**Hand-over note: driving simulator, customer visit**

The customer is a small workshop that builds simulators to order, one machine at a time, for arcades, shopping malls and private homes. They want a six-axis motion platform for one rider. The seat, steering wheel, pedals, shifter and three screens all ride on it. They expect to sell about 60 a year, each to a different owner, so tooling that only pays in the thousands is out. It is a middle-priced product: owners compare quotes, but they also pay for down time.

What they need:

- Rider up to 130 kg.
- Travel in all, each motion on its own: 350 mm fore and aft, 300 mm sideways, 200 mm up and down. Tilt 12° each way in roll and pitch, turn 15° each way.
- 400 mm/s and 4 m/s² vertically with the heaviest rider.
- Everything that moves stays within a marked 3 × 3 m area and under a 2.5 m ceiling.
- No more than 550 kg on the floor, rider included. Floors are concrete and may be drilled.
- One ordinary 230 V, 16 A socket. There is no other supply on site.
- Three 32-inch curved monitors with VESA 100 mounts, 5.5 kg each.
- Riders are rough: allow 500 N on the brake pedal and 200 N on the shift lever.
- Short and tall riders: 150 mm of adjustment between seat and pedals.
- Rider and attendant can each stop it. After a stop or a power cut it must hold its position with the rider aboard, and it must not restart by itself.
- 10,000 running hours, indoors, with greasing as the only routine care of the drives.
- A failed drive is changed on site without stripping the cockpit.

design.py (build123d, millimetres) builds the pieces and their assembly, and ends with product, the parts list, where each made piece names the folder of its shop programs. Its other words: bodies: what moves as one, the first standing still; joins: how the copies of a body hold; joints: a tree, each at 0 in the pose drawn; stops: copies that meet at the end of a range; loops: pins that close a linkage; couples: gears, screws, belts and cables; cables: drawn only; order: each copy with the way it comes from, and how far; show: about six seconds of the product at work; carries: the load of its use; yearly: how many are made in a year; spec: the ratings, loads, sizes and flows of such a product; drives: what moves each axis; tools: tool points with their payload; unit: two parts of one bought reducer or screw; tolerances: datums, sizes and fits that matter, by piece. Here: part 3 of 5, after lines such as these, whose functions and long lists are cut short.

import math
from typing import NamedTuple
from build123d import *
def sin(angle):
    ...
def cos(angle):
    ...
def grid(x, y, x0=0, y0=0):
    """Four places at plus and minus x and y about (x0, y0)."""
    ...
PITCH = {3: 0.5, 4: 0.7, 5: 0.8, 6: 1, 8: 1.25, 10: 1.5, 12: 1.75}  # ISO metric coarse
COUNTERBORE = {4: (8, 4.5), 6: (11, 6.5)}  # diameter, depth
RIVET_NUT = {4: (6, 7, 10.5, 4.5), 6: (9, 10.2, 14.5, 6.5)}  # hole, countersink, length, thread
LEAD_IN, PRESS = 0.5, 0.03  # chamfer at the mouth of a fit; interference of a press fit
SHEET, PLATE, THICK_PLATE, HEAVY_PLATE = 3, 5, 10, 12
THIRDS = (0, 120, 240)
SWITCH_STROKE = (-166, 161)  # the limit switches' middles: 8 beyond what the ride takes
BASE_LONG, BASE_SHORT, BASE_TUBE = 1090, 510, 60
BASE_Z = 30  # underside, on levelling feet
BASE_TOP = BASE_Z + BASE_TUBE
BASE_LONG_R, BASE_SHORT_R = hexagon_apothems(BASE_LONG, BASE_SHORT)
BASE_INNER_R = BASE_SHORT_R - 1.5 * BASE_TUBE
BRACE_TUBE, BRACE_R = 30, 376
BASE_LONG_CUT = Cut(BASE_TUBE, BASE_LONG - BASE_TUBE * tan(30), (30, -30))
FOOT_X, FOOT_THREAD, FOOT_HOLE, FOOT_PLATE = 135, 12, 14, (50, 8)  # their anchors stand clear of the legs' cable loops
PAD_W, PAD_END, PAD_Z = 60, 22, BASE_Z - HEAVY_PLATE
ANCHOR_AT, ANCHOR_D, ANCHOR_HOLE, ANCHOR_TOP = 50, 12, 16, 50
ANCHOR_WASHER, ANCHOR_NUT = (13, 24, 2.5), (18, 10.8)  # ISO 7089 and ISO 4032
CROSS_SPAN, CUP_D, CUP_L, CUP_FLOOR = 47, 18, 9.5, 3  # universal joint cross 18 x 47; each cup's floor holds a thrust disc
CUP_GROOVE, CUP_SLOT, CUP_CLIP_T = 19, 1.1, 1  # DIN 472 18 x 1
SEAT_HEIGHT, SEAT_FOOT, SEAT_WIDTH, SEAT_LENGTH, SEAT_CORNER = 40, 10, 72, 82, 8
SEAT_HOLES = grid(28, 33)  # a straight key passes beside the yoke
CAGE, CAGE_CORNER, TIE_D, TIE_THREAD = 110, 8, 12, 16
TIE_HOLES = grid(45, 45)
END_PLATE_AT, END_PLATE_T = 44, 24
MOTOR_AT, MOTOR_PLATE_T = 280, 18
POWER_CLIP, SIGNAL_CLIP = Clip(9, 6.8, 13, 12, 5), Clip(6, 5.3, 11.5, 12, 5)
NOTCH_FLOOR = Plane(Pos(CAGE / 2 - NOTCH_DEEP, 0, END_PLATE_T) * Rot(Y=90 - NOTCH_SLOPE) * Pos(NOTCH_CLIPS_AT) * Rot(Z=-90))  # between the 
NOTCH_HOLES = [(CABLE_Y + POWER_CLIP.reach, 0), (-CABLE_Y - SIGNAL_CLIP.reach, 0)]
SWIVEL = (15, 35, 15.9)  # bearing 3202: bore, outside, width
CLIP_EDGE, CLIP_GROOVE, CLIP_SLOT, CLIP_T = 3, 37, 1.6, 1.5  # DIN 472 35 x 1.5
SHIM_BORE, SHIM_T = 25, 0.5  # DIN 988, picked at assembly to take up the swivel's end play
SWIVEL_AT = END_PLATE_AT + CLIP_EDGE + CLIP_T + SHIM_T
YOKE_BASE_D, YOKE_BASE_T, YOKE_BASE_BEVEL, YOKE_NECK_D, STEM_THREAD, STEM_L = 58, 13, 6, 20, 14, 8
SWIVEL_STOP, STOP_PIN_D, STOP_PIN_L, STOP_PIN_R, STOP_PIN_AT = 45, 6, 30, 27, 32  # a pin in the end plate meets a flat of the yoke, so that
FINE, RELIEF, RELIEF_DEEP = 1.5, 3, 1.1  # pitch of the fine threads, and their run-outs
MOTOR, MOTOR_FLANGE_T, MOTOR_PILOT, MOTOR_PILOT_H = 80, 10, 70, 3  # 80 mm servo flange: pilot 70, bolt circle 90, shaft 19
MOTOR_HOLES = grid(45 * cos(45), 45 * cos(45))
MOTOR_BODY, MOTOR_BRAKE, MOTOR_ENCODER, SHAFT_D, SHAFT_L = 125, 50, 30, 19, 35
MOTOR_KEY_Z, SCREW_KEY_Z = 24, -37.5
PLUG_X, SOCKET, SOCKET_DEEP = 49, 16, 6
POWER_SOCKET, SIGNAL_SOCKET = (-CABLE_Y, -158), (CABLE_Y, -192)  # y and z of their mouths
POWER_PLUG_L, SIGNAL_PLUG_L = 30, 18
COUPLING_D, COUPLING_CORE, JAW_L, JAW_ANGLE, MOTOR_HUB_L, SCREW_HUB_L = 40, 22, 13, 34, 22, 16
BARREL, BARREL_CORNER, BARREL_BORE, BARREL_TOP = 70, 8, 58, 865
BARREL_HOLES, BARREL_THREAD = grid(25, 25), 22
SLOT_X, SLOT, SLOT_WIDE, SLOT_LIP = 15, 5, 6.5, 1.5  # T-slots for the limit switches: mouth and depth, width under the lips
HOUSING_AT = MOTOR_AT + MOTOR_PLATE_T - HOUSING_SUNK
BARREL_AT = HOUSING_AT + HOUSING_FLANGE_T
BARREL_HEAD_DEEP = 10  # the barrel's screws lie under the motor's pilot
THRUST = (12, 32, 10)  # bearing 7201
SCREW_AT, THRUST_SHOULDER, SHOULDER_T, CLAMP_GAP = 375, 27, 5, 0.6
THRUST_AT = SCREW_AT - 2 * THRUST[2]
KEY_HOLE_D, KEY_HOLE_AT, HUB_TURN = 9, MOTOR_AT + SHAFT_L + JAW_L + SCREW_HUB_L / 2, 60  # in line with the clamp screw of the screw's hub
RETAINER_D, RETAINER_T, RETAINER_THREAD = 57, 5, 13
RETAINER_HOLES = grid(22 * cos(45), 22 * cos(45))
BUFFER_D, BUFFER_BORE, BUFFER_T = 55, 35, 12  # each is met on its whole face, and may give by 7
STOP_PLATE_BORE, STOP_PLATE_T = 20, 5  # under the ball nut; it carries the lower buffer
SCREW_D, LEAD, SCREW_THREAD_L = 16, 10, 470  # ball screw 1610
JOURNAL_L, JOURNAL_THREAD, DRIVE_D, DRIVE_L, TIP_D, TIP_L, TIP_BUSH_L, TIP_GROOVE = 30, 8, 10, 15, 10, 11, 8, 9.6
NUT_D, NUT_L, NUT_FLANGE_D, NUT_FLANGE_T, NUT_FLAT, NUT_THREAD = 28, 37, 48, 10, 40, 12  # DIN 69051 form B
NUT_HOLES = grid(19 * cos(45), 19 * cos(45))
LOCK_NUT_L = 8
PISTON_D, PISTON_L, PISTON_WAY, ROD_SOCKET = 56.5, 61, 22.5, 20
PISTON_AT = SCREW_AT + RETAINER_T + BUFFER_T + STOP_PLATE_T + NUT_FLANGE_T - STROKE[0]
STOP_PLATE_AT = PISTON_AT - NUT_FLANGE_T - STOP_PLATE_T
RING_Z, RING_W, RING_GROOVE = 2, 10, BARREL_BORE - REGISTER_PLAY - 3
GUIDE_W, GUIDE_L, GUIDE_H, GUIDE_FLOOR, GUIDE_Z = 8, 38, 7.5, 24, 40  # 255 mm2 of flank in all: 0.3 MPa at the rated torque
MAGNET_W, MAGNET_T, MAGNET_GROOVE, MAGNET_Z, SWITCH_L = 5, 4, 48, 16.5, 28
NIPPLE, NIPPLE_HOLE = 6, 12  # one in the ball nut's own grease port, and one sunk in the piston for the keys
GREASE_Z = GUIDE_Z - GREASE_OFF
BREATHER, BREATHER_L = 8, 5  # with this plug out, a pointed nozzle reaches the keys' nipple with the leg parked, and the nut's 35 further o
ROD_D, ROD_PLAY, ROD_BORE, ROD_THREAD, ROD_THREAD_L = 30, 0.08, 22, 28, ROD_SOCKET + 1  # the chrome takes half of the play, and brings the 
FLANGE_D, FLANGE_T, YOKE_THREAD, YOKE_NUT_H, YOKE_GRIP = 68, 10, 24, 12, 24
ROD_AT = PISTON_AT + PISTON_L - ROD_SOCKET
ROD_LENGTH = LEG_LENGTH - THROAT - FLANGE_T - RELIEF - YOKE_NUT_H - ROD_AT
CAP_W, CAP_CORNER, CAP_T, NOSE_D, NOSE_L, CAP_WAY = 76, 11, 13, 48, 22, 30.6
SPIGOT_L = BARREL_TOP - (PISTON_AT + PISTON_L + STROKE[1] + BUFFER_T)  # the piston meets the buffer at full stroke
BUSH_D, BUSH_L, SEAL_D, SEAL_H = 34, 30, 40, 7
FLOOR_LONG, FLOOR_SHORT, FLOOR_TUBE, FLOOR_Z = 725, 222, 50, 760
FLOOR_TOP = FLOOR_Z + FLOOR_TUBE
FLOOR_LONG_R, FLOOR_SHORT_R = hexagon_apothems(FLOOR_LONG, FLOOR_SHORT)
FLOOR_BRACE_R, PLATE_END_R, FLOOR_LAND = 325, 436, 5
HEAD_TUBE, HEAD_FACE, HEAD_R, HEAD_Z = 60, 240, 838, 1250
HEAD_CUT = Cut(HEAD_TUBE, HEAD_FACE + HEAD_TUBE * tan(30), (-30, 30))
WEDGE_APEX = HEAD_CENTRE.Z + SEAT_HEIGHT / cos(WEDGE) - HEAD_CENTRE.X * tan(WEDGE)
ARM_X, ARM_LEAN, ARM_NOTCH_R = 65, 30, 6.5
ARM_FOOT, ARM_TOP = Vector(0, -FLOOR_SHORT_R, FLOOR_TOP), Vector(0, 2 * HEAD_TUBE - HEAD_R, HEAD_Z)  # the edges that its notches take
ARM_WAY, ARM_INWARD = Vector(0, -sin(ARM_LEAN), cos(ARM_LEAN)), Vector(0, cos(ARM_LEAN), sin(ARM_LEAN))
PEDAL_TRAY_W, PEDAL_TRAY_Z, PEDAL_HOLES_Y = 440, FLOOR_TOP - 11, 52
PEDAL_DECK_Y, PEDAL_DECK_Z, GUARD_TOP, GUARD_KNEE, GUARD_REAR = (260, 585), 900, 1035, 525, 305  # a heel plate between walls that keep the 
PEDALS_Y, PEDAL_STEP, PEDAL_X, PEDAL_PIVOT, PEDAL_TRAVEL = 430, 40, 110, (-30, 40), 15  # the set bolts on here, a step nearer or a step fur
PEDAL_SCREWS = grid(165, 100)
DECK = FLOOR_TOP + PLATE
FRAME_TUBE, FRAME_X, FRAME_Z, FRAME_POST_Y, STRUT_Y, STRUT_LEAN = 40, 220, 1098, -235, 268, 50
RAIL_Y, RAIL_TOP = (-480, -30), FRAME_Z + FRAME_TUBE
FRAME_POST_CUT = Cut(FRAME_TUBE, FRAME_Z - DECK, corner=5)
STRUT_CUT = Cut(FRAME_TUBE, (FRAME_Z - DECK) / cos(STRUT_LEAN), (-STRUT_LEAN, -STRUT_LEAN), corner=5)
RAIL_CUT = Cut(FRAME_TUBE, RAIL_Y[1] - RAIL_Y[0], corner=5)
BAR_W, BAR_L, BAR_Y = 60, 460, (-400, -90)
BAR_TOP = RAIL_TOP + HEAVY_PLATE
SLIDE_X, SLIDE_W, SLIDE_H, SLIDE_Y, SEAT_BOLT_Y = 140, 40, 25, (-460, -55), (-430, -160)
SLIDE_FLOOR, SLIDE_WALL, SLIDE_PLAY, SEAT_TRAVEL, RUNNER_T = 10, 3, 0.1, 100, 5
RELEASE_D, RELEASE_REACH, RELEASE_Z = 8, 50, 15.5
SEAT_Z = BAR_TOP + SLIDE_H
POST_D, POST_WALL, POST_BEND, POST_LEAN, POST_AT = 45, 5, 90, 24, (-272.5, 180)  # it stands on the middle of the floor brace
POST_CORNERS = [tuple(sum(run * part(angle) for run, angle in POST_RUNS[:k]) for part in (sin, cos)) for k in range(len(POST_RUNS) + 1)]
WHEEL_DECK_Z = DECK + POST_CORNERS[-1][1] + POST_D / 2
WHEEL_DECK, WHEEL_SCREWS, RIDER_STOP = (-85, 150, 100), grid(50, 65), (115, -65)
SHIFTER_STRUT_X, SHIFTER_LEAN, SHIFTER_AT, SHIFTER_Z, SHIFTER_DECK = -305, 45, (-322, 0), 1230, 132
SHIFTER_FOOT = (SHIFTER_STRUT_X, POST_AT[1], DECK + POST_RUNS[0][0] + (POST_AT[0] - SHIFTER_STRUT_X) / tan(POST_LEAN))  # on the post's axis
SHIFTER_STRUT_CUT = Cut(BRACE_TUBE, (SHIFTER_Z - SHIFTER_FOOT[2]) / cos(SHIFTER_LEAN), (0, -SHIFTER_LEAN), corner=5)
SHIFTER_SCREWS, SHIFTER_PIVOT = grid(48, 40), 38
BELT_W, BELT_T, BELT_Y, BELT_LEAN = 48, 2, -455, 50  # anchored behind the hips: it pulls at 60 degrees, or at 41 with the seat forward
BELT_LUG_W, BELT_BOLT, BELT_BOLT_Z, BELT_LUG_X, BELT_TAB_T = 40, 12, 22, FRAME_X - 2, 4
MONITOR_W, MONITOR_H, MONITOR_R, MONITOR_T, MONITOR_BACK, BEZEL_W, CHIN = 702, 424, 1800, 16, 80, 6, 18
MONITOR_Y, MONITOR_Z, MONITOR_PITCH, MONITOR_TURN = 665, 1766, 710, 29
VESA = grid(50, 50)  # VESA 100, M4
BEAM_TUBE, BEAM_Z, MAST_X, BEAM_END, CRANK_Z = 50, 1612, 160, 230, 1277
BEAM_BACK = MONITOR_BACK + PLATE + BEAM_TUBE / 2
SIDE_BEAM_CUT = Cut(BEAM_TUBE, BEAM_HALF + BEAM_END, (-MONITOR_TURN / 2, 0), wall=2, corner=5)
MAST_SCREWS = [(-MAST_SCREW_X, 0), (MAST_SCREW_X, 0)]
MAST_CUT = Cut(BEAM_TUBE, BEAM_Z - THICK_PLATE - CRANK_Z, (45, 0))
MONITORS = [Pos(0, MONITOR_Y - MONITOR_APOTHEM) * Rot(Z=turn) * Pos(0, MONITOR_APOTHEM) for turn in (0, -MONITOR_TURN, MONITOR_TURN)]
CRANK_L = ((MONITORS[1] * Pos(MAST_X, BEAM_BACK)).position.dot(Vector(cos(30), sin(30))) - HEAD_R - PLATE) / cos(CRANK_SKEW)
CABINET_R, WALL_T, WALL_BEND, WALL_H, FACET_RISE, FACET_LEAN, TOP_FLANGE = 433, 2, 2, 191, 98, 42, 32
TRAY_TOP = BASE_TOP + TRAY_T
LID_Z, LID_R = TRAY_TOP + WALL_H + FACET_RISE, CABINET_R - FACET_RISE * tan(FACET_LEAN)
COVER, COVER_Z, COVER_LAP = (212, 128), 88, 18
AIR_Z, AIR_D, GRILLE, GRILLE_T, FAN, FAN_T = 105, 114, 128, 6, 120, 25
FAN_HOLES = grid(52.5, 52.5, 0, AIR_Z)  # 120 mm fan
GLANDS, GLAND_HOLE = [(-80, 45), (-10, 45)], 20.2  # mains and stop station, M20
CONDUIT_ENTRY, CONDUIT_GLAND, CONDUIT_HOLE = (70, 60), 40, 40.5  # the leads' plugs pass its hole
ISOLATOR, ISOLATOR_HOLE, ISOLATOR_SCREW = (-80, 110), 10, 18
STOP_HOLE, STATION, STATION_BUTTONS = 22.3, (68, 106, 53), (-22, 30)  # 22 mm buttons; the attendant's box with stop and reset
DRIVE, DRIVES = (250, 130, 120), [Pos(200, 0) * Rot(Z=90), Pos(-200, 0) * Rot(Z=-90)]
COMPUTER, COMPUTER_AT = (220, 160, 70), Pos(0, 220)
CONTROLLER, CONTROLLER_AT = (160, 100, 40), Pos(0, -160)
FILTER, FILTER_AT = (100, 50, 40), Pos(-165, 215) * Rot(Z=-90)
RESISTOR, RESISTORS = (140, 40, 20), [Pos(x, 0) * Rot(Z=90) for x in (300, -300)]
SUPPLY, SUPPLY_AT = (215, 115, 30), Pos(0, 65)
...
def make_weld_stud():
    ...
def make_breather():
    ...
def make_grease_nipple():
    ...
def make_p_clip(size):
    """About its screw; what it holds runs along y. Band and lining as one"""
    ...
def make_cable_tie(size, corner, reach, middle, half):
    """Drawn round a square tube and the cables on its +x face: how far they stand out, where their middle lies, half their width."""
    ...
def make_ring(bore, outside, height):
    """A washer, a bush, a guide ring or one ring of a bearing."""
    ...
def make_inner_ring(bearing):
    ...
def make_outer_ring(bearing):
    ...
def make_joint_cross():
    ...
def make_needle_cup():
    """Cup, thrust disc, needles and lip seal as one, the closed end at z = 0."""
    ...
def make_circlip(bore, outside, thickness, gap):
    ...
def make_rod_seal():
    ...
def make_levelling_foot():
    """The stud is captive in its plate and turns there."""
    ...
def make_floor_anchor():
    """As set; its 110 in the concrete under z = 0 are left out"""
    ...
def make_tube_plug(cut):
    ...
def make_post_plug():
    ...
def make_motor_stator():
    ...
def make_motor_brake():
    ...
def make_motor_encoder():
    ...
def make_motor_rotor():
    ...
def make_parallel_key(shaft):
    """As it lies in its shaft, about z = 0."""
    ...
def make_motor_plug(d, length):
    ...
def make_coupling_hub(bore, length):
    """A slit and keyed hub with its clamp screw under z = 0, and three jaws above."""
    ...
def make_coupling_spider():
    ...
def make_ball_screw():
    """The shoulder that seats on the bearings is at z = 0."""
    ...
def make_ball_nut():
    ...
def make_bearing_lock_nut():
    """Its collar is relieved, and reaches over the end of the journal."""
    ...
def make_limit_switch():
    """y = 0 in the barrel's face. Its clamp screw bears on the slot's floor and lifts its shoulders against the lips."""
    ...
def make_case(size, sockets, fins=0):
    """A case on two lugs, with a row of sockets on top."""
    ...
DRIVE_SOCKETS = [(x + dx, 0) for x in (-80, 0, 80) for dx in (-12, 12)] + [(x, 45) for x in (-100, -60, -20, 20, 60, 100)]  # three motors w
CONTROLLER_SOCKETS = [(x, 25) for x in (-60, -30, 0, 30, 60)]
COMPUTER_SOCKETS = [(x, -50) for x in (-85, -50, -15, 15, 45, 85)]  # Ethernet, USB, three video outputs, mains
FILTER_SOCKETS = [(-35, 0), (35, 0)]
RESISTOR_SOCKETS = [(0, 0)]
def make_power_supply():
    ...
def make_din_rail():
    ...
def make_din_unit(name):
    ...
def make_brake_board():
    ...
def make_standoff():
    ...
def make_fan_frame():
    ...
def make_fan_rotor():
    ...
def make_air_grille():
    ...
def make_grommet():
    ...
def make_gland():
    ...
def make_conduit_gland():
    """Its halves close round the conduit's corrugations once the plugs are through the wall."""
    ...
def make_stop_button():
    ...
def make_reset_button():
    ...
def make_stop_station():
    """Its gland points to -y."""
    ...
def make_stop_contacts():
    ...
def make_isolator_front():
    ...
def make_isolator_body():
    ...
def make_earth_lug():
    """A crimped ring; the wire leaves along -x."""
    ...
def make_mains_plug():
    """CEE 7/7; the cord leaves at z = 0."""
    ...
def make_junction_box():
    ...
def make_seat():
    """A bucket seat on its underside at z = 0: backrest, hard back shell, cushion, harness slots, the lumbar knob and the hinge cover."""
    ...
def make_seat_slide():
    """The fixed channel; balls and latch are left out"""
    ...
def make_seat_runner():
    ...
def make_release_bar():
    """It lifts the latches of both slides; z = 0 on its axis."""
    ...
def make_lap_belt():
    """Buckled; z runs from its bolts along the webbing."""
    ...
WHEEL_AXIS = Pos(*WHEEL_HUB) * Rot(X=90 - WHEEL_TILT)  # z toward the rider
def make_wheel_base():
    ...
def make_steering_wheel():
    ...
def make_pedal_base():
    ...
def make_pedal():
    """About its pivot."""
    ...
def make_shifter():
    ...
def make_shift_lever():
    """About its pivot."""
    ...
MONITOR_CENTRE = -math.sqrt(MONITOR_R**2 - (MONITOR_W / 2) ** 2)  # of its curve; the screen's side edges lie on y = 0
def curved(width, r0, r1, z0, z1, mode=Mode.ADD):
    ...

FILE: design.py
def make_monitor():
    with BuildPart() as monitor:
        curved(MONITOR_W, MONITOR_R, MONITOR_R + MONITOR_T, -MONITOR_H / 2, MONITOR_H / 2)
        for y, width, height in ((20, 560, 340), (MONITOR_BACK - 10, 380, 260)):
            with BuildSketch(Plane.XZ.offset(-y)):
                RectangleRounded(width, height, 40)
        loft()
        flat(grid(70, 70), 10, corner=10, plane=Plane.XZ.offset(-MONITOR_BACK))
        disc(2 * MONITOR_R, -MONITOR_H, MONITOR_H, at=(0, MONITOR_CENTRE), mode=Mode.SUBTRACT)
        curved(MONITOR_W - 2 * BEZEL_W, MONITOR_R - 1, MONITOR_R + 3, CHIN - MONITOR_H / 2, MONITOR_H / 2 - BEZEL_W, Mode.SUBTRACT)
        holes(VESA, 4, -MONITOR_BACK, 10 - MONITOR_BACK, Plane.XZ)
    return monitor.part


def make_screen():
    with BuildPart() as screen:
        curved(MONITOR_W - 2 * BEZEL_W, MONITOR_R, MONITOR_R + 2, CHIN - MONITOR_H / 2, MONITOR_H / 2 - BEZEL_W)
    return screen.part


# ---------------------------------------------------------------- places
FLIP = Rot(X=180)
SIDES = (1, -1)


def put(piece, places):
    return [place * piece for place in places]


def over(places, points, z=0, turn=Location()):
    """At these x and y of each place."""
    return [place * Pos(x, y, z) * turn for place in places for x, y in points]


def round_z(start, *places):
    return [Rot(Z=start + turn) * place for turn in THIRDS for place in places]


def in_legs(*places):
    return [leg.frame.location * place for leg in LEGS for place in places]


def along_legs(*distances):
    return in_legs(*[Pos(Z=distance) for distance in distances])


def leaning(x, y, z, lean, cut):
    """A tube that stands at this point and leans backward."""
    way = Vector(0, -sin(lean), cos(lean))
    return Plane(Vector(x, y, z) + way * cut.length / 2, x_dir=way, z_dir=(-1, 0, 0)).location


MOTORS = [leg.frame.location * Pos(Z=MOTOR_AT) * Rot(Z=90 - 90 * leg.inward) for leg in LEGS]  # their sockets face the middle
SCREWS = over(MOTORS, [(0, 0)], SCREW_AT - MOTOR_AT, Rot(Z=HUB_TURN))
END_PLATES = over(MOTORS, [(0, 0)], END_PLATE_AT - MOTOR_AT)
NOTCHES = [plate * NOTCH_FLOOR.location for plate in END_PLATES]
SEATS = [seat.location for leg in LEGS for seat in (leg.foot_seat, leg.head_seat)]
CROSSES = [Plane(seat.origin, x_dir=seat.x_dir, z_dir=seat.x_dir.cross(pin)).location for leg in LEGS for seat, pin in ((leg.foot_seat, leg.frame.y_dir), (leg.head_seat, leg.head_pin))]
CUPS = [cross * Rot(Z=turn) * Pos(CROSS_SPAN / 2) * Rot(Y=90) for cross in CROSSES for turn in (0, 180, 90, 270)]  # z outward: the seat's two ears, then the leg's
FEET = round_z(60, Pos(-FOOT_X, -BASE_INNER_R), Pos(FOOT_X, -BASE_INNER_R))
ANCHORS = over(FEET, [(0, ANCHOR_AT)])
PAD_FACES = [*over(ANCHORS, [(0, 0)], PAD_Z, FLIP), *over(ANCHORS, [(0, 0)], BASE_Z)]  # under the pads, then on them
WALLS = [Rot(Z=60 * k) * Plane((0, -CABINET_R, TRAY_TOP), x_dir=(-1, 0, 0), z_dir=(0, 1, 0)).location for k in range(6)]
REAR_WALL, FRONT_WALL, INLET_WALLS, FAN_WALLS = WALLS[0], WALLS[3], [WALLS[1], WALLS[5]], [WALLS[2], WALLS[4]]
TRAY = Pos(Z=TRAY_TOP)
HEAD_MID = HEAD_Z + HEAD_TUBE / 2
WHEEL_BASE_AT = Pos(0, POST_AT[1], WHEEL_DECK_Z + PLATE)
SHIFTER_BASE_AT = Pos(*SHIFTER_AT, SHIFTER_Z + PLATE)
PEDAL_BASE_AT = Pos(0, PEDALS_Y, PEDAL_DECK_Z)
PEDALS = [PEDAL_BASE_AT * Pos(x, *PEDAL_PIVOT) for x in (-PEDAL_X, 0, PEDAL_X)]
STOP_BUTTON_AT = WHEEL_BASE_AT * Pos(*RIDER_STOP)
BELT_LUGS = [Plane((side * BELT_LUG_X, BELT_Y, RAIL_TOP + BELT_BOLT_Z), x_dir=(0, side, 0), z_dir=(side, 0, 0)).location for side in SIDES]  # z outward
MASTS = [monitor * Pos(side * MAST_X, BEAM_BACK) for monitor, side in zip(MONITORS[1:], SIDES)]
BEAM_MID = BEAM_Z + BEAM_TUBE / 2
SIDE_BEAMS = [monitor * Pos(0, BEAM_BACK, BEAM_MID) * Rot(Y=90 - 90 * side) * Pos(BEAM_SHIFT) for monitor, side in zip(MONITORS[1:], SIDES)]
VESA_PLATES = [monitor * Pos(0, MONITOR_BACK + PLATE, MONITOR_Z) * Rot(X=90) for monitor in MONITORS]
JUNCTION_AT = MONITORS[0] * Pos(0, BEAM_BACK + BEAM_TUBE / 2, BEAM_MID) * Rot(X=-90)
LID_AT, COVER_AT = Pos(Z=LID_Z), REAR_WALL * Pos(0, COVER_Z)
CLINCH_NUTS = [*over([LID_AT], LID_SCREWS, -WALL_T, FLIP), *over([COVER_AT], COVER_SCREWS, WALL_T), *over(INLET_WALLS, FAN_HOLES, WALL_T)]
EARTH_STUDS = {  # what each is welded to; z points out of its face, and the wire leaves along -x
    "Cabinet tray-1": TRAY * Pos(*TRAY_EARTH), "Cabinet lid-1": LID_AT * Pos(*LID_EARTH) * FLIP, "Service cover-1": COVER_AT * Pos(-50),
    "Base inner tube-2": Pos(-40, BASE_INNER_R - BASE_TUBE / 2, BASE_Z + BASE_TUBE / 2) * Rot(X=90),
    "Middle beam-1": JUNCTION_AT * Pos(*BEAM_EARTH) * Rot(Z=180), "Monitor post-1": MASTS[0] * Plane((-BEAM_TUBE / 2, 0, BEAM_Z - 45), x_dir=(0, -1, 0), z_dir=(-1, 0, 0)).location}
STUDS = list(EARTH_STUDS.values())
CABLE_RUN_Z, BASE_TIE_X, MAST_TIE_Z = 48, (180, 145), POST_CLIP[1] + 110
POST_CLIPS = [mast * Plane((POST_CLIP[0], BEAM_TUBE / 2, POST_CLIP[1]), x_dir=(1, 0, 0), z_dir=(0, 1, 0)).location for mast in MASTS]
CLIPS = [Pos(*BASE_CLIP, BASE_TOP + THICK_PLATE) * Rot(Z=180), LEGS[2].frame.location * Plane((-CAGE / 2, 0, MOTOR_AT + MOTOR_PLATE_T / 2), x_dir=(0, 1, 0), z_dir=(-1, 0, 0)).location, POST_CLIPS[0]]
BASE_TIES = round_z(0, *[Plane((side * x, BASE_TUBE / 2 - BASE_LONG_R, BASE_Z + BASE_TUBE / 2), x_dir=(0, 1, 0), z_dir=(1, 0, 0)).location for side in SIDES for x in BASE_TIE_X])
STATION_AT = Pos(-20, BASE_SHORT_R + 130)  # on the floor in front; in use its lead takes it outside the moving parts
MAINS_PLUG_AT = Pos(-165, BASE_SHORT_R + 40, 19.75) * Rot(Y=-90)  # on the floor in front
SWITCHES = [(x, BARREL / 2, PISTON_AT + MAGNET_Z + travel) for x, travel in zip((-SLOT_X, SLOT_X), SWITCH_STROKE)]

if __name__ == "__main__":
    assembly = Compound(children=[
        # base
        *put(make_base_long_tube(), round_z(0, Pos(0, BASE_TUBE / 2 - BASE_LONG_R, BASE_Z + BASE_TUBE / 2))),  # Base long tube
        *put(make_base_short_tube(), round_z(60, Pos(0, BASE_TUBE / 2 - BASE_SHORT_R, BASE_Z + BASE_TUBE / 2))),  # Base short tube
        *put(make_base_inner_tube(), round_z(60, Pos(0, -BASE_INNER_R, BASE_Z + BASE_TUBE / 2))),  # Base inner tube
        *put(make_base_brace(), round_z(60, Pos(0, -BRACE_R, BASE_TOP - BRACE_TUBE / 2))),  # Base brace
        *put(make_joint_plate(), round_z(0, JOINT_PLATE_AT)),  # Joint plate
        *put(make_foot_pad(), over(FEET, [(0, 0)], PAD_Z)),  # Foot pad

        *put(make_levelling_foot(), FEET),  # Levelling foot
        *put(make_nut(FOOT_THREAD, 18, 6), over(FEET, [(0, 0)], PAD_Z - 6)),  # Foot lock nut
        *put(make_floor_anchor(), ANCHORS),  # Floor anchor
        *put(make_ring(*ANCHOR_WASHER), PAD_FACES),  # Anchor washer
        *put(make_nut(ANCHOR_D, *ANCHOR_NUT), over(PAD_FACES, [(0, 0)], ANCHOR_WASHER[2])),  # Anchor nut
        *put(make_rivet_nut(6), over([Pos(Z=BASE_TOP)], TRAY_SCREWS)),  # Tray rivet nut
        # cabinet
        Pos(Z=BASE_TOP) * make_cabinet_tray(),  # Cabinet tray-1
        REAR_WALL * make_rear_wall(),  # Rear wall-1
        *put(make_inlet_wall(), INLET_WALLS),  # Inlet wall
        *put(make_fan_wall(), FAN_WALLS),  # Fan wall
        FRONT_WALL * make_front_wall(),  # Front wall-1
        LID_AT * make_cabinet_lid(),  # Cabinet lid-1
        COVER_AT * FLIP * make_service_cover(),  # Service cover-1
        *put(make_clinch_nut(), CLINCH_NUTS),  # Clinch nut
        *put(make_ring(6.4, 12, 1.6), over([TRAY], TRAY_SCREWS)),  # Tray washer
        *put(make_button_screw(6, 20), over([TRAY], TRAY_SCREWS, 1.6)),  # Tray screw, thread lock
        *put(make_button_screw(4, 8), over([LID_AT], LID_SCREWS, WALL_T)),  # Lid screw
        *put(make_button_screw(4, 8), over([COVER_AT], COVER_SCREWS, -WALL_T, FLIP)),  # Cover screw
        *put(make_air_grille(), over(INLET_WALLS, [(0, AIR_Z)], 0, FLIP)),  # Air grille
        *put(make_button_screw(4, 12), over(INLET_WALLS, FAN_HOLES, -GRILLE_T, FLIP)),  # Grille screw
        *put(make_fan_frame(), over(FAN_WALLS, [(0, AIR_Z)], WALL_T)),  # Fan frame
        *put(make_fan_rotor(), over(FAN_WALLS, [(0, AIR_Z)], WALL_T)),  # Fan rotor
        *put(make_button_screw(4, 35), over(FAN_WALLS, FAN_HOLES, 0, FLIP)),  # Fan screw
        *put(make_lock_nut(4, 7, 3.2, 5), over(FAN_WALLS, FAN_HOLES, WALL_T + FAN_T)),  # Fan lock nut
        *put(make_grommet(), over([TRAY], TRAY_GROMMETS)),  # Grommet
        *put(make_gland(), over([FRONT_WALL], GLANDS, 0, FLIP)),  # Cable gland
        *put(make_nut(20, 26, 6), over([FRONT_WALL], GLANDS, WALL_T)),  # Gland nut
        FRONT_WALL * Pos(*CONDUIT_ENTRY) * FLIP * make_conduit_gland(),  # Conduit gland-1
        FRONT_WALL * Pos(*CONDUIT_ENTRY, WALL_T) * make_nut(CONDUIT_GLAND, 50, 7),  # Conduit gland nut-1
        FRONT_WALL * Pos(*ISOLATOR) * FLIP * make_isolator_front(),  # Isolator knob-1
        FRONT_WALL * Pos(*ISOLATOR) * FLIP * make_isolator_body(),  # Isolator switch-1
        *put(make_button_screw(4, 16), over([FRONT_WALL], grid(ISOLATOR_SCREW, ISOLATOR_SCREW, *ISOLATOR), -5, FLIP)),  # Isolator screw
        STATION_AT * make_stop_station(),  # Stop station-1
        STATION_AT * Pos(0, STATION_BUTTONS[0], STATION[2]) * make_stop_button(),  # Stop station button-1
        STATION_AT * Pos(0, STATION_BUTTONS[1], STATION[2]) * make_reset_button(),  # Reset button-1
        *put(make_case(DRIVE, DRIVE_SOCKETS, 19), [TRAY * place for place in DRIVES]),  # Servo drive
        TRAY * COMPUTER_AT * make_case(COMPUTER, COMPUTER_SOCKETS, 15),  # Industrial computer-1
        TRAY * CONTROLLER_AT * make_case(CONTROLLER, CONTROLLER_SOCKETS),  # Motion controller-1
        TRAY * FILTER_AT * make_case(FILTER, FILTER_SOCKETS),  # Mains filter-1
        *put(make_case(RESISTOR, RESISTOR_SOCKETS), [TRAY * place for place in RESISTORS]),  # Braking resistor
        *put(make_button_screw(4, 8), over([TRAY], TRAY_TAPPED[:-2], LUG_T)),  # Case screw, thread lock
        *put(make_button_screw(4, 6), over([TRAY], TRAY_TAPPED[-2:], 1)),  # Rail screw, thread lock
        TRAY * SUPPLY_AT * make_power_supply(),  # Power supply-1
        TRAY * DIN_AT * make_din_rail(),  # DIN rail-1
        TRAY * DIN_AT * Pos(DIN_UNITS["Breaker"][0]) * make_din_unit("Breaker"),  # Breaker-1
        TRAY * DIN_AT * Pos(DIN_UNITS["Contactor"][0]) * make_din_unit("Contactor"),  # Contactor-1
        TRAY * DIN_AT * Pos(DIN_UNITS["Safety relay"][0]) * make_din_unit("Safety relay"),  # Safety relay-1
        TRAY * DIN_AT * Pos(DIN_UNITS["Terminal row"][0]) * make_din_unit("Terminal row"),  # Terminal row-1
        *put(make_standoff(), over([TRAY], TRAY_STANDOFFS)),  # Standoff
        TRAY * BOARD_AT * Pos(Z=STANDOFF_H) * make_brake_board(),  # Brake board-1
        *put(make_cap_screw(3, 6), over([TRAY], TRAY_STANDOFFS, STANDOFF_H + BOARD[2])),  # Board screw
        # universal joints: each leg's lower one, then its upper one
        *put(make_hinge_seat(), SEATS),  # Hinge seat
        *put(make_cap_screw(8, 18), over(SEATS, SEAT_HOLES, SEAT_FOOT - SEAT_HEIGHT)),  # Hinge screw, thread lock
        *put(make_joint_cross(), CROSSES),  # Joint cross
        *put(make_needle_cup(), [cup * FLIP for cup in CUPS]),  # Needle bearing
        *put(make_circlip(14.6, CUP_GROOVE, CUP_CLIP_T, 4), CUPS),  # Cup circlip
        *put(make_cylinder_yoke(), in_legs(Rot(Z=90) * FLIP)),  # Cylinder yoke
        *put(make_rod_yoke(), [Plane(leg.head, x_dir=leg.head_pin, z_dir=leg.frame.z_dir).location for leg in LEGS]),  # Rod yoke
        *put(make_nut(YOKE_THREAD, 36, YOKE_NUT_H), along_legs(ROD_AT + ROD_LENGTH)),  # Yoke lock nut
        # swivel and motor cage
        *put(make_inner_ring(SWIVEL), along_legs(SWIVEL_AT)),  # Swivel bearing inner ring
        *put(make_outer_ring(SWIVEL), along_legs(SWIVEL_AT)),  # Swivel bearing outer ring
        *put(make_ring(SHIM_BORE, SWIVEL[1] - 0.1, SHIM_T), along_legs(SWIVEL_AT - SHIM_T)),  # Swivel shim
        *put(make_circlip(30, CLIP_GROOVE, CLIP_T, 6.8), along_legs(END_PLATE_AT + CLIP_EDGE)),  # Swivel circlip
        *put(make_nut(STEM_THREAD, 21, 7), along_legs(SWIVEL_END)),  # Swivel nut, thread lock
        *put(make_end_plate(), END_PLATES),  # End plate
        *put(make_dowel_pin(STOP_PIN_D, STOP_PIN_L), over(END_PLATES, [(-STOP_PIN_R, 0)], STOP_PIN_AT - END_PLATE_AT)),  # Swivel stop pin
        *put(make_p_clip(POWER_CLIP), over(NOTCHES, NOTCH_HOLES[:1])),  # Power cable clip
        *put(make_p_clip(SIGNAL_CLIP), over(NOTCHES, NOTCH_HOLES[1:], 0, Rot(Z=180))),  # Encoder cable clip
        *put(make_button_screw(5, 10), over(NOTCHES, NOTCH_HOLES, CLIP_TAB)),  # Cable clip screw, nylon patch
        *put(make_tie_rod(), over(along_legs(END_PLATE_AT + END_PLATE_T), TIE_HOLES)),  # Tie rod
        *put(make_cap_screw(6, 30), over(along_legs(END_PLATE_AT), TIE_HOLES, COUNTERBORE[6][1], FLIP)),  # End plate screw, thread lock
        *put(make_cap_screw(6, 25), over(along_legs(MOTOR_AT + MOTOR_PLATE_T), TIE_HOLES, -COUNTERBORE[6][1])),  # Motor plate screw, thread lock
        *put(make_motor_plate(), along_legs(MOTOR_AT)),  # Motor plate
        # motor and coupling
        *put(make_motor_stator(), MOTORS),  # Servo motor stator
        *put(make_motor_rotor(), MOTORS),  # Servo motor rotor
        *put(make_motor_brake(), MOTORS),  # Servo motor brake
        *put(make_motor_encoder(), MOTORS),  # Servo motor encoder
        *put(make_cap_screw(5, 20), over(MOTORS, MOTOR_HOLES, -MOTOR_FLANGE_T, FLIP)),  # Motor screw, thread lock
        *put(make_motor_plug(15, POWER_PLUG_L), [motor * Pos(PLUG_X, *POWER_SOCKET) for motor in MOTORS]),  # Power plug
        *put(make_motor_plug(13, SIGNAL_PLUG_L), [motor * Pos(PLUG_X, *SIGNAL_SOCKET) for motor in MOTORS]),  # Encoder plug
        *put(make_parallel_key(SHAFT_D), over(MOTORS, [(0, 0)], MOTOR_KEY_Z)),  # Motor key
        *put(make_parallel_key(DRIVE_D), over(SCREWS, [(0, 0)], SCREW_KEY_Z)),  # Screw key
        *put(make_coupling_hub(SHAFT_D, MOTOR_HUB_L), over(MOTORS, [(0, 0)], SHAFT_L)),  # Motor coupling hub
        *put(make_coupling_spider(), over(MOTORS, [(0, 0)], SHAFT_L)),  # Coupling spider
        *put(make_coupling_hub(DRIVE_D, SCREW_HUB_L), over(MOTORS, [(0, 0)], SHAFT_L + JAW_L, Rot(Z=HUB_TURN) * FLIP)),  # Screw coupling hub
        # ball screw and its bearings
        *put(make_bearing_housing(), over(MOTORS, [(0, 0)], HOUSING_AT - MOTOR_AT)),  # Bearing housing
        *put(make_inner_ring(THRUST), along_legs(THRUST_AT + THRUST[2], THRUST_AT)),  # Screw bearing inner ring
        *put(make_outer_ring(THRUST), along_legs(THRUST_AT + THRUST[2], THRUST_AT)),  # Screw bearing outer ring
        *put(make_bearing_lock_nut(), along_legs(THRUST_AT)),  # Bearing lock nut
        *put(make_bearing_retainer(), along_legs(SCREW_AT)),  # Bearing retainer
        *put(make_sunk_screw(4, 16), over(along_legs(SCREW_AT + RETAINER_T), RETAINER_HOLES)),  # Retainer screw, thread lock
        *put(make_ball_screw(), SCREWS),  # Ball screw
        *put(make_ball_nut(), along_legs(PISTON_AT)),  # Ball nut
        *put(make_tip_bush(), along_legs(SCREW_AT + SCREW_THREAD_L)),  # Tip bush
        *put(make_circlip(TIP_GROOVE, 14, 1, 2), along_legs(SCREW_AT + SCREW_THREAD_L + TIP_BUSH_L)),  # Tip circlip
        # piston, rod and barrel
        *put(make_piston(), along_legs(PISTON_AT)),  # Piston
        *put(make_stop_plate(), in_legs(Pos(Z=STOP_PLATE_AT + STOP_PLATE_T) * FLIP)),  # Stop plate
        *put(make_sunk_screw(5, 25), over(along_legs(STOP_PLATE_AT), NUT_HOLES, 0, FLIP)),  # Ball nut screw, thread lock
        *put(make_grease_nipple(), in_legs(*[Pos(0, y, PISTON_AT + z) * Rot(X=-90) for y, z in ((NUT_FLAT / 2, -NUT_FLANGE_T / 2), (GUIDE_FLOOR, GREASE_Z))])),  # Grease nipple
        *put(make_circlip(RING_GROOVE, REGISTER_D, RING_W, 2), in_legs(Pos(Z=PISTON_AT + RING_Z) * Rot(Z=45))),  # Wear ring
        *put(make_guide_key(), in_legs(*[Pos(Z=PISTON_AT) * seat.location for seat in KEY_SEATS])),  # Guide key
        *put(make_circlip(MAGNET_GROOVE, MAGNET_GROOVE + 2 * MAGNET_T, MAGNET_W, 1), along_legs(PISTON_AT + MAGNET_Z - MAGNET_W / 2)),  # Piston magnet
        *put(make_rod(), along_legs(ROD_AT)),  # Rod
        *put(make_barrel(), along_legs(BARREL_AT)),  # Barrel
        *put(make_cap_screw(6, 25), over(along_legs(MOTOR_AT), BARREL_HOLES, BARREL_HEAD_DEEP, FLIP)),  # Barrel screw, thread lock
        *put(make_breather(), in_legs(Pos(0, BARREL / 2, BARREL_AT + BREATHER_Z) * Rot(X=-90))),  # Breather plug, nylon patch
        *put(make_buffer(), along_legs(STOP_PLATE_AT - BUFFER_T, BARREL_TOP - SPIGOT_L - BUFFER_T)),  # Buffer
        *put(make_front_cap(), along_legs(BARREL_TOP)),  # Front cap
        *put(make_cap_screw(6, 25), over(along_legs(BARREL_TOP + CAP_T), BARREL_HOLES, -COUNTERBORE[6][1])),  # Cap screw, thread lock
        *put(make_ring(ROD_D, BUSH_D + PRESS, BUSH_L), along_legs(BARREL_TOP - SPIGOT_L)),  # Rod bush
        *put(make_rod_seal(), in_legs(Pos(Z=BARREL_TOP + CAP_TOP - SEAL_H))),  # Rod seal
        *put(make_limit_switch(), in_legs(*[Pos(*place) for place in SWITCHES])),  # Limit switch
        # cradle
        *put(make_floor_long_tube(), round_z(60, Pos(0, FLOOR_TUBE / 2 - FLOOR_LONG_R, FLOOR_Z + FLOOR_TUBE / 2))),  # Floor long tube
        *put(make_floor_short_tube(), round_z(0, Pos(0, FLOOR_TUBE / 2 - FLOOR_SHORT_R, FLOOR_Z + FLOOR_TUBE / 2))),  # Floor short tube
        *put(make_floor_brace(), round_z(0, Pos(0, -FLOOR_BRACE_R, FLOOR_Z + FLOOR_TUBE / 2))[1:]),  # Floor brace
        *put(make_corner_plate(), round_z(0, Pos(Z=FLOOR_TOP))[1:]),  # Corner plate
        Pos(Z=FLOOR_TOP) * make_floor_plate(),  # Floor plate-1
        Pos(0, FLOOR_LONG_R, PEDAL_TRAY_Z) * make_pedal_tray(),  # Pedal tray-1
        PEDAL_BASE_AT * Pos(Z=-PLATE) * make_pedal_deck(),  # Pedal deck-1
        *put(make_arm(), round_z(0, *[Plane((ARM_FOOT + ARM_TOP) / 2 + Vector(side * ARM_X, 0, 0), x_dir=ARM_WAY, z_dir=(-1, 0, 0)).location for side in SIDES])),  # Arm
        *put(make_head_tube(), round_z(0, Pos(0, HEAD_TUBE / 2 - HEAD_R, HEAD_MID), Pos(0, 1.5 * HEAD_TUBE - HEAD_R, HEAD_MID) * Rot(Z=180))),  # Head tube
        *put(make_head_cap(), round_z(0, *[Pos(side * HEAD_CUT.length / 2, HEAD_TUBE / 2 - HEAD_R, HEAD_MID) * Rot(Z=side * 60) * Rot(X=90) for side in SIDES])),  # Head cap
        *put(make_head_face_plate(), round_z(0, Pos(0, -HEAD_R, WEDGE_APEX) * Rot(X=90))),  # Head face plate
        *put(make_wedge_plate(), round_z(0, *[plane.location for plane in WEDGE_PLANES])),  # Wedge plate
        *put(make_seat_post(), [leaning(side * FRAME_X, FRAME_POST_Y, DECK, 0, FRAME_POST_CUT) for side in SIDES]),  # Seat post
        *put(make_seat_strut(), [leaning(side * FRAME_X, STRUT_Y, DECK, STRUT_LEAN, STRUT_CUT) for side in SIDES]),  # Seat strut
        *put(make_seat_rail(), [Pos(side * FRAME_X, sum(RAIL_Y) / 2, FRAME_Z + FRAME_TUBE / 2) * Rot(Z=90) for side in SIDES]),  # Seat rail
        *put(make_tube_plug(RAIL_CUT), [Pos(side * FRAME_X, y, FRAME_Z + FRAME_TUBE / 2) * Rot(X=turn) for side in SIDES for y, turn in zip(RAIL_Y, (90, -90))]),  # Rail plug
        *put(make_seat_bar(), [Pos(0, y, RAIL_TOP) for y in BAR_Y]),  # Seat bar
        *put(make_belt_lug(), over(BELT_LUGS, [(0, 0)], -HEAVY_PLATE)),  # Belt lug
        Pos(*POST_AT, DECK) * make_control_post(),  # Control post-1
        Plane.YZ.offset(POST_AT[0] + POST_D / 2).location * Pos(0, DECK) * make_post_web(),  # Post web-1
        Pos(*POST_AT, DECK) * Pos(POST_CORNERS[-1][0], 0, POST_CORNERS[-1][1]) * Rot(Y=90) * make_post_plug(),  # Post plug-1
        WHEEL_BASE_AT * Pos(Z=-PLATE) * make_wheel_deck(),  # Wheel deck-1
        leaning(*SHIFTER_FOOT, SHIFTER_LEAN, SHIFTER_STRUT_CUT) * make_shifter_strut(),  # Shifter strut-1
        SHIFTER_BASE_AT * Pos(Z=-PLATE) * make_shifter_deck(),  # Shifter deck-1
        # seat and controls
        Pos(Z=SEAT_Z) * make_seat(),  # Seat-1
        *put(make_seat_slide(), [Pos(side * SLIDE_X, 0, BAR_TOP) for side in SIDES]),  # Seat slide
        *put(make_seat_runner(), [Pos(side * SLIDE_X, 0, BAR_TOP) for side in SIDES]),  # Seat runner
        Pos(Z=BAR_TOP + RELEASE_Z) * make_release_bar(),  # Release bar-1
        *put(make_cap_screw(8, 20), [Pos(side * SLIDE_X, y, SEAT_Z - RUNNER_T) * FLIP for side in SIDES for y in SEAT_BOLT_Y]),  # Seat screw, thread lock
        *put(make_cap_screw(8, 20), [Pos(side * SLIDE_X, y, RAIL_TOP) * FLIP for side in SIDES for y in BAR_Y]),  # Slide screw, thread lock
        Pos(0, BELT_Y, RAIL_TOP + BELT_BOLT_Z) * Rot(X=-BELT_LEAN) * make_lap_belt(),  # Lap belt-1
        *put(make_wave_washer(), over(BELT_LUGS, [(0, 0)], BELT_TAB_T)),  # Belt wave washer
        *put(make_belt_bush(), BELT_LUGS),  # Belt bush
        *put(make_cap_screw(BELT_BOLT, 20), over(BELT_LUGS, [(0, 0)], BELT_BUSH_TOP)),  # Belt screw, thread lock
        WHEEL_BASE_AT * make_wheel_base(),  # Wheel base-1
        WHEEL_BASE_AT * WHEEL_AXIS * make_steering_wheel(),  # Steering wheel-1
        PEDAL_BASE_AT * make_pedal_base(),  # Pedal base-1
        *put(make_pedal(), PEDALS),  # Pedal
        SHIFTER_BASE_AT * make_shifter(),  # Shifter-1
        SHIFTER_BASE_AT * Pos(Z=SHIFTER_PIVOT) * make_shift_lever(),  # Shift lever-1
        *put(make_cap_screw(6, 16), over([WHEEL_BASE_AT], WHEEL_SCREWS, -PLATE, FLIP) + over([SHIFTER_BASE_AT], SHIFTER_SCREWS, -PLATE, FLIP)),  # Control screw, nylon patch
        *put(make_cap_screw(6, 25), over([PEDAL_BASE_AT], PEDAL_SCREWS, 10)),  # Pedal screw
        *put(make_lock_nut(6, 10, 5.2, 7), over([PEDAL_BASE_AT], PEDAL_SCREWS, -PLATE, FLIP)),  # Pedal lock nut
        STOP_BUTTON_AT * make_stop_button(),  # Emergency stop button-1
        STOP_BUTTON_AT * Pos(Z=-PLATE - 6) * make_ring(22, 29, 6),  # Stop button nut-1
        STOP_BUTTON_AT * make_stop_contacts(),  # Stop button contacts-1
        # monitors
        MASTS[0] * Pos(0, -CRANK_L / 2, CRANK_Z) * Rot(Z=90) * make_right_crank(),  # Right crank-1
        MASTS[1] * Pos(0, -CRANK_L / 2, CRANK_Z) * Rot(Z=90) * make_left_crank(),  # Left crank-1
        *put(make_monitor_post(), [mast * Plane((0, 0, CRANK_Z + MAST_CUT.length / 2), x_dir=(0, 0, 1), z_dir=(1, 0, 0)).location for mast in MASTS]),  # Monitor post
        *put(make_post_cap(), over(MASTS, [(0, 0)], BEAM_Z - THICK_PLATE)),  # Post cap
        MONITORS[0] * Pos(0, BEAM_BACK, BEAM_MID) * make_middle_beam(),  # Middle beam-1
        *put(make_side_beam(), SIDE_BEAMS),  # Side beam
        *put(make_tube_plug(SIDE_BEAM_CUT), [beam * Pos(SIDE_BEAM_CUT.length / 2) * Rot(Y=90) for beam in SIDE_BEAMS]),  # Beam plug
        *put(make_beam_sleeve(), over(MASTS, MAST_SCREWS, BEAM_Z)),  # Beam sleeve
        *put(make_ring(8.4, 24, 2), over(MASTS, MAST_SCREWS, BEAM_Z + BEAM_TUBE)),  # Beam washer
        *put(make_cap_screw(8, 60), over(MASTS, MAST_SCREWS, BEAM_Z + BEAM_TUBE + 2)),  # Beam screw, thread lock
        *put(make_monitor_plate(), VESA_PLATES),  # Monitor plate
        *put(make_monitor(), over(MONITORS, [(0, 0)], MONITOR_Z)),  # Monitor
        *put(make_screen(), over(MONITORS, [(0, 0)], MONITOR_Z)),  # Monitor screen
        *put(make_cap_screw(4, 12), over(VESA_PLATES, VESA, 0, FLIP)),  # Monitor screw, nylon patch
        JUNCTION_AT * make_junction_box(),  # Junction box-1
        *put(make_rivet_nut(4), over([JUNCTION_AT], JUNCTION_SCREWS)),  # Junction rivet nut
        *put(make_button_screw(4, 16), over([JUNCTION_AT], JUNCTION_SCREWS, LUG_T)),  # Junction screw, nylon patch

        # earth, cable ties, conduit clips and mains
        *put(make_weld_stud(), STUDS),  # Earth stud
        *put(make_earth_lug(), over(STUDS, [(0, 0)], STUD_FLANGE_T)),  # Earth lug
        *put(make_ring(4.3, 8, TOOTHED_T), over(STUDS, [(0, 0)], STUD_FLANGE_T + EARTH_LUG_T)),  # Toothed lock washer
        *put(make_nut(4, 7, 3.2), over(STUDS, [(0, 0)], STUD_FLANGE_T + EARTH_LUG_T + TOOTHED_T)),  # Earth nut
        *put(make_cable_tie(BASE_TUBE, BASE_LONG_CUT.corner, 9.6, CABLE_RUN_Z - BASE_Z - BASE_TUBE / 2, 8), BASE_TIES),  # Base cable tie
        *put(make_rivet_nut(6), POST_CLIPS),  # Post rivet nut
        *put(make_p_clip(CONDUIT_CLIP), CLIPS),  # Conduit clip
        *put(make_button_screw(6, 12), over(CLIPS[:2], [(0, 0)], CLIP_TAB)),  # Clip screw, nylon patch
        CLIPS[2] * Pos(Z=CLIP_TAB) * make_button_screw(6, 16),  # Post clip screw, nylon patch-1
        MASTS[0] * Pos(Z=MAST_TIE_Z) * Rot(Z=90) * make_cable_tie(BEAM_TUBE, MAST_CUT.corner, CLIP_AXIS + CONDUIT_D / 2, CLIP_SCREW - POST_CLIP[0], 11),  # Post cable tie-1
        MAINS_PLUG_AT * make_mains_plug(),  # Mains plug-1
    ])


# ---------------------------------------------------------------- the product: pieces
STEEL, SHEET_STEEL, C45, ALUMINIUM, ACETAL = "mild steel S235", "steel DC01", "steel C45", "aluminium 6061-T6", "acetal (POM)"
BLACK, BLACK_ANODISED, BLACK_PLASTIC = "black paint", "black anodised", "black plastic"


def made(material, finish, *names, **more):
    return {name: {"folder": name.lower().replace(" ", "_"), "material": material, "finish": finish, **more} for name in names}


def bought(what, finish, material, grams=None, **more):
    return {"bought": what, "finish": finish, "material": material, **({"grams": grams} if grams else {}), **more}


def standard(what, *names, finish="blackened steel"):
    return {name: {"bought": what, "finish": finish} for name in names}


def threads(male, d, pitch, z0, z1, points=((0, 0),)):
    return [{"male": male, "d": d, "pitch": pitch, "from": [x, y, z0], "to": [x, y, z1]} for x, y in points]


SERVO = "AC servo motor 80 mm, 230 V 750 W, 2.4 N m, 3000 rpm, with brake 24 V 3.2 N m and 17-bit absolute encoder"
BALL_SCREW = "ball screw 16 x 10, rolled C7, 8 kN, with flanged end-cap nut, machined ends and keyway"
FAN_UNIT, ISOLATOR_UNIT, STOP_UNIT = "axial fan 120 x 25, 24 V 4 W", "rotary isolator switch, 2 poles, 230 V 25 A", "emergency stop button 22 mm, two break contacts"
WHEEL_UNIT, PEDAL_UNIT, SHIFTER_UNIT = "force-feedback steering wheel with its base, 24 V USB", "pedal set with return springs and sensors, USB", "sequential shifter with return spring, USB"
MONITOR_UNIT, STATION_UNIT = "curved monitor 32 inch, 230 V 50 W, VESA 100", "control station 68 x 106 with emergency stop (2 NC), reset button (1 NO) and cable gland"
SLIDE_UNIT = "pair of latching seat slides with release bar, 405 long, 100 of travel"
PIECES = {
    **made(STEEL, BLACK, "Base long tube", "Base short tube", "Base inner tube", "Base brace", "Joint plate",
           "Floor long tube", "Floor short tube", "Floor brace", "Corner plate", "Floor plate", "Pedal tray", "Pedal deck", "Arm", "Head tube", "Head cap", "Head face plate", "Wedge plate",
           "Seat post", "Seat strut", "Seat rail", "Seat bar", "Belt lug", "Control post", "Post web", "Wheel deck", "Shifter strut", "Shifter deck",
           "Right crank", "Left crank", "Monitor post", "Post cap", "Middle beam", "Side beam", "Beam sleeve", "Monitor plate"),
    **made(STEEL, BLACK, "Foot pad", threads=threads(False, FOOT_THREAD, PITCH[FOOT_THREAD], 0, HEAVY_PLATE)),
    **made(STEEL, BLACK, "Cabinet tray"),
    **made(SHEET_STEEL, BLACK, "Rear wall", "Inlet wall", "Fan wall", "Front wall", "Cabinet lid"),
    **made(SHEET_STEEL, "white paint", "Service cover"),
    **made(C45, "blackened steel", "Hinge seat", "Bearing retainer"),
    **made(C45, "zinc steel", "Cylinder yoke", "Belt bush"),
    **made(C45, "zinc steel", "Rod yoke", threads=threads(True, YOKE_THREAD, FINE, ROD_SHOULDER - YOKE_THREAD_L, ROD_SHOULDER - RELIEF)),
    **made(C45, "chrome", "Rod", threads=threads(True, ROD_THREAD, FINE, 0, ROD_THREAD_L - RELIEF) + threads(False, YOKE_THREAD, FINE, ROD_LENGTH, ROD_LENGTH - ROD_THREAD_DEEP)),
    **made("stainless steel 303", "stainless steel", "Tie rod"),
    **made(ALUMINIUM, BLACK_ANODISED, "End plate", "Motor plate", "Front cap"),
    **made(ALUMINIUM, "aluminium", "Bearing housing", "Stop plate"),
    **made(ALUMINIUM, "aluminium", "Piston", threads=threads(False, ROD_THREAD, FINE, PISTON_L, SOCKET_FLOOR + RELIEF)),
    **made("aluminium 6063-T6", "#dcdee4 anodised", "Barrel"),
    **made(ACETAL, "white plastic", "Guide key", "Tip bush"),
    **made("TPU", "black rubber", "Buffer"),
    **made("FR4", "green plastic", "Brake board"),
    **standard("ISO4762 M3x6", "Board screw"),
    **standard("ISO4762 M4x12", "Monitor screw, nylon patch"),
    **standard("ISO7380 M4x35", "Fan screw"),
    **standard("ISO4762 M5x20", "Motor screw, thread lock"),
    **standard("ISO4762 M6x16", "Control screw, nylon patch"),
    **standard("ISO4762 M6x25", "Motor plate screw, thread lock", "Barrel screw, thread lock", "Cap screw, thread lock", "Pedal screw"),
    **standard("ISO4762 M6x30", "End plate screw, thread lock"),
    **standard("ISO4762 M8x18", "Hinge screw, thread lock"),
    **standard("ISO4762 M8x20", "Seat screw, thread lock", "Slide screw, thread lock"),
    **standard("ISO4762 M8x60", "Beam screw, thread lock"),
    **standard("ISO4762 M12x20", "Belt screw, thread lock"),
    **standard("ISO10642 M4x16", "Retainer screw, thread lock"),
    **standard("ISO10642 M5x25", "Ball nut screw, thread lock"),
    **standard("ISO2338 6x30", "Swivel stop pin", finish="steel"),
    **standard("ISO7380 M4x6", "Rail screw, thread lock"),
    **standard("ISO7380 M4x8", "Lid screw", "Cover screw", "Case screw, thread lock"),
    **standard("ISO7380 M4x12", "Grille screw"),
    **standard("ISO7380 M4x16", "Isolator screw", "Junction screw, nylon patch"),
    **standard("ISO7380 M5x10", "Cable clip screw, nylon patch"),
    **standard("ISO7380 M6x12", "Clip screw, nylon patch"),
    **standard("ISO7380 M6x16", "Post clip screw, nylon patch"),
    **standard("ISO7380 M6x20", "Tray screw, thread lock"),
    **standard("ISO7089 M6", "Tray washer"),
    **standard("ISO7089 M12", "Anchor washer"),
    **standard("ISO4032 M12", "Anchor nut"),
    **standard("CLINCH M4", "Clinch nut", finish="zinc steel"),
    **standard("ISO4032 M4", "Earth nut", finish="zinc steel"),
    **standard("ISO10511 M4", "Fan lock nut", finish="zinc steel"),
    **standard("ISO7040 M6", "Pedal lock nut", finish="zinc steel"),
    **standard("ISO4035 M12", "Foot lock nut", finish="zinc steel"),
    **standard("ISO4035 M14x1.5", "Swivel nut, thread lock", finish="zinc steel"),
    **standard("ISO4035 M24x1.5", "Yoke lock nut", finish="zinc steel"),
    **{name: bought(f"blind rivet nut M{d}, countersunk head, sheet 0.5-3, steel", "zinc steel", "steel", threads=threads(False, d, PITCH[d], RIVET_NUT[d][3] - RIVET_NUT[d][2], -RIVET_NUT[d][2]))
       for name, d in (("Tray rivet nut", 6), ("Post rivet nut", 6), ("Junction rivet nut", 4))},
    "Earth stud": bought("weld stud M4 x 10, ISO 13918 PT, steel 4.8, copper plated", "copper plated steel", STEEL, threads=threads(True, 4, PITCH[4], 2, STUD_L)),
    **{f"{name} cable tie": bought("black nylon tie, 300 long and 4.8 wide, drawn tight round a square section", BLACK_PLASTIC, "PA66") for name in ("Base", "Post")},
    "Piston magnet": bought("rubber-bonded magnet strip for pistons, 5 x 4, magnetised across its width, cut to length", "brown rubber", "rubber NBR", 12),
    "Breather plug, nylon patch": bought("flush breather plug M8 x 5, brass with a sintered bronze filter", "brass", "brass", threads=threads(True, BREATHER, PITCH[BREATHER], 0, -BREATHER_L)),
    "Grease nipple": bought("flush grease nipple DIN 3405 A, M6", "zinc steel", "steel", threads=threads(True, NIPPLE, PITCH[NIPPLE], 0, -4)),
    "Swivel shim": bought("shim ring DIN 988, 25 x 35 x 0.5", "steel", "steel"),
    "Beam washer": bought("large washer ISO 7093, M8", "blackened steel", "steel"),
    "Levelling foot": bought("levelling foot M12 x 50, steel plate 50 x 8, 10 kN", "blackened steel", "steel", threads=threads(True, FOOT_THREAD, PITCH[FOOT_THREAD], 60, FOOT_PLATE[1] + 3)),
    "Floor anchor": bought("bonded anchor stud M12 x 160 for concrete", "blackened steel", "steel", threads=threads(True, ANCHOR_D, PITCH[ANCHOR_D], ANCHOR_TOP, 0)),
    "Joint cross": bought("universal joint cross 18 x 47, forged in one piece, case-hardened and ground", "ground steel", "hardened steel, 60 HRC"),
    "Needle bearing": bought("needle cup for a joint cross, 18 x 9.5, with thrust disc and lip seal, greased for life", "steel", "bearing steel 100Cr6"),
    "Swivel bearing inner ring": bought("double-row angular contact ball bearing 3202-2RS, 15 x 35 x 15.9", "steel", "bearing steel 100Cr6", 22),
    "Swivel bearing outer ring": bought("double-row angular contact ball bearing 3202-2RS, 15 x 35 x 15.9", "steel", "bearing steel 100Cr6", 44),
    "Screw bearing inner ring": bought("angular contact ball bearing 7201 B, universally matched, 12 x 32 x 10", "steel", "bearing steel 100Cr6", 12),
    "Screw bearing outer ring": bought("angular contact ball bearing 7201 B, universally matched, 12 x 32 x 10", "steel", "bearing steel 100Cr6", 24),
    "Swivel circlip": bought("internal circlip DIN 472, 35 x 1.5", "blackened steel", "spring steel", flexible=True),
    "Cup circlip": bought("internal circlip DIN 472, 18 x 1", "blackened steel", "spring steel", flexible=True),
    "Tip circlip": bought("external circlip DIN 471, 10 x 1", "blackened steel", "spring steel", flexible=True),
    "Bearing lock nut": bought("self-locking bearing nut M12 x 1", "blackened steel", "steel", threads=threads(False, THRUST[0], 1, -2.5, -LOCK_NUT_L)),
    "Servo motor stator": bought(SERVO, BLACK, "aluminium", 2000),
    "Servo motor rotor": bought(SERVO, "steel", "steel", 900),
    "Servo motor brake": bought(SERVO, BLACK, "steel", 700),
    "Servo motor encoder": bought(SERVO, BLACK_PLASTIC, "plastic", 150),
    "Power plug": bought("keyed motor plug with latch and cord grip, 6 poles, 250 V 15 A", BLACK_PLASTIC, "plastic", 12),
    "Encoder plug": bought("keyed signal plug with latch and cord grip, 12 poles", BLACK_PLASTIC, "plastic", 6),
    "Motor key": bought("parallel key DIN 6885 A, 6 x 6 x 20", "steel", "steel C45"),
    "Screw key": bought("parallel key DIN 6885 A, 3 x 3 x 10", "steel", "steel C45"),
    "Motor coupling hub": bought("jaw coupling clamp hub 40, bore 19 with keyway, 17 N m", "aluminium", "aluminium", 62),
    "Screw coupling hub": bought("jaw coupling clamp hub 40, bore 10 with keyway, 17 N m", "aluminium", "aluminium", 58),
    "Coupling spider": bought("jaw coupling spider 40, 98 Shore A", "red plastic", "TPU", 8),
    "Ball screw": bought(BALL_SCREW, "steel", "steel", 725, threads=threads(True, THRUST[0], 1, -JOURNAL_L, JOURNAL_THREAD - JOURNAL_L)),
    "Ball nut": bought(BALL_SCREW, "steel", "steel", 210, threads=[{"male": False, "d": NIPPLE, "pitch": PITCH[NIPPLE], "from": [0, NUT_FLAT / 2, -NUT_FLANGE_T / 2], "to": [0, NUT_FLAT / 2 - 6, -NUT_FLANGE_T / 2]}]),
    "Wear ring": bought("slit piston guide ring for bore 58, 10 x 1.5", "brown plastic", "PTFE", flexible=True),
    "Rod bush": bought("wrapped dry bush, steel with PTFE lining, 30 x 34 x 30", "bronze", "steel"),
    "Rod seal": bought("press-in rod wiper seal 30 x 40 x 7", "black rubber", "rubber NBR"),
    "Limit switch": bought("magnetic limit switch for a 5 mm T-slot, with clamp screw, 24 V", BLACK_PLASTIC, "plastic", 2),
    "Air grille": bought("air inlet grille with filter mat, for 120 mm", "light grey plastic", "ABS"),
    "Fan frame": bought(FAN_UNIT, BLACK_PLASTIC, "PBT-GF30", 100),
    "Fan rotor": bought(FAN_UNIT, BLACK_PLASTIC, "PBT-GF30", 60),
    "Grommet": bought("rubber grommet, hole 25, bore 19, for 4 mm sheet", "black rubber", "rubber EPDM"),
    "Toothed lock washer": bought("toothed lock washer DIN 6798 A, M4", "zinc steel", "spring steel"),
    "Earth lug": bought("crimp ring terminal M4, 1.5 to 2.5 mm2", "tin", "copper"),
    "Mains plug": bought("mains plug CEE 7/7, 16 A, moulded on a cord 3 x 1.5 mm2", BLACK_PLASTIC, "PVC", 60),
    "Cable gland": bought("cable gland M20 x 1.5, for 8 to 13 mm", BLACK_PLASTIC, "PA6", threads=threads(True, 20, FINE, 0, -9)),
    "Gland nut": bought("lock nut M20 x 1.5 for cable glands", BLACK_PLASTIC, "PA6", threads=threads(False, 20, FINE, 0, 6)),
    "Conduit gland": bought("split gland M40 x 1.5 for corrugated conduit 28", BLACK_PLASTIC, "PA6", threads=threads(True, CONDUIT_GLAND, FINE, 0, -12)),
    "Conduit gland nut": bought("lock nut M40 x 1.5 for cable glands", BLACK_PLASTIC, "PA6", threads=threads(False, CONDUIT_GLAND, FINE, 0, 7)),
    "Conduit clip": bought("rubber-lined steel P-clip for conduit 28, band 15 wide, M6", "black rubber", "steel", 20),
    "Power cable clip": bought("rubber-lined steel P-clip for cable 9, band 12 wide, M5", "black rubber", "steel", 6),
    "Encoder cable clip": bought("rubber-lined steel P-clip for cable 6, band 12 wide, M5", "black rubber", "steel", 5),
    "Isolator knob": bought(ISOLATOR_UNIT, "red plastic", "plastic", 25),
    "Isolator switch": bought(ISOLATOR_UNIT, "grey plastic", "plastic", 80, threads=threads(False, 4, PITCH[4], -WALL_T, -14, grid(ISOLATOR_SCREW, ISOLATOR_SCREW))),
    "Emergency stop button": bought(STOP_UNIT, "red plastic", "plastic", 30, threads=threads(True, 22, 1, 0, -13)),
    "Stop button contacts": bought(STOP_UNIT, "grey plastic", "plastic", 30),
    "Stop station": bought(STATION_UNIT, "yellow plastic", "ABS", 125),
    "Stop station button": bought(STATION_UNIT, "red plastic", "PA6", 28),
    "Reset button": bought(STATION_UNIT, "blue plastic", "PA6", 20),
    "Stop button nut": bought("ring nut M22 x 1", BLACK_PLASTIC, "plastic", threads=threads(False, 22, 1, 0, 6)),
    "Servo drive": bought("three-axis servo drive, 230 V, 3 x 750 W, 5 A rated and 15 A peak an axis, CAN, safe torque off", "grey plastic", "aluminium", 3600),
    "Industrial computer": bought("industrial computer, 230 V 150 W, with Ethernet, USB and three video outputs", "aluminium", "aluminium", 2500),
    "Motion controller": bought("six-axis motion controller, 24 V 10 W, Ethernet and CAN", "grey plastic", "aluminium", 450),
    "Mains filter": bought("mains filter 250 V 16 A", "zinc steel", "steel", 300),
    "Braking resistor": bought("braking resistor 50 ohm 200 W with thermal cut-out", "aluminium", "aluminium", 250),
    "Power supply": bought("enclosed power supply on mounting feet, with terminal cover, 230 V to 24 V 8.8 A", "aluminium", "aluminium", 700),
    "DIN rail": bought("top-hat rail EN 60715, 35 x 7.5 x 230", "zinc steel", "steel"),
    "Breaker": bought("circuit breaker with residual-current trip, 2 poles, C16, 230 V, rail clip", "white plastic", "plastic", 220),
    "Contactor": bought("contactor, 2 poles, 230 V 25 A, coil 24 V, rail clip", "grey plastic", "plastic", 300),
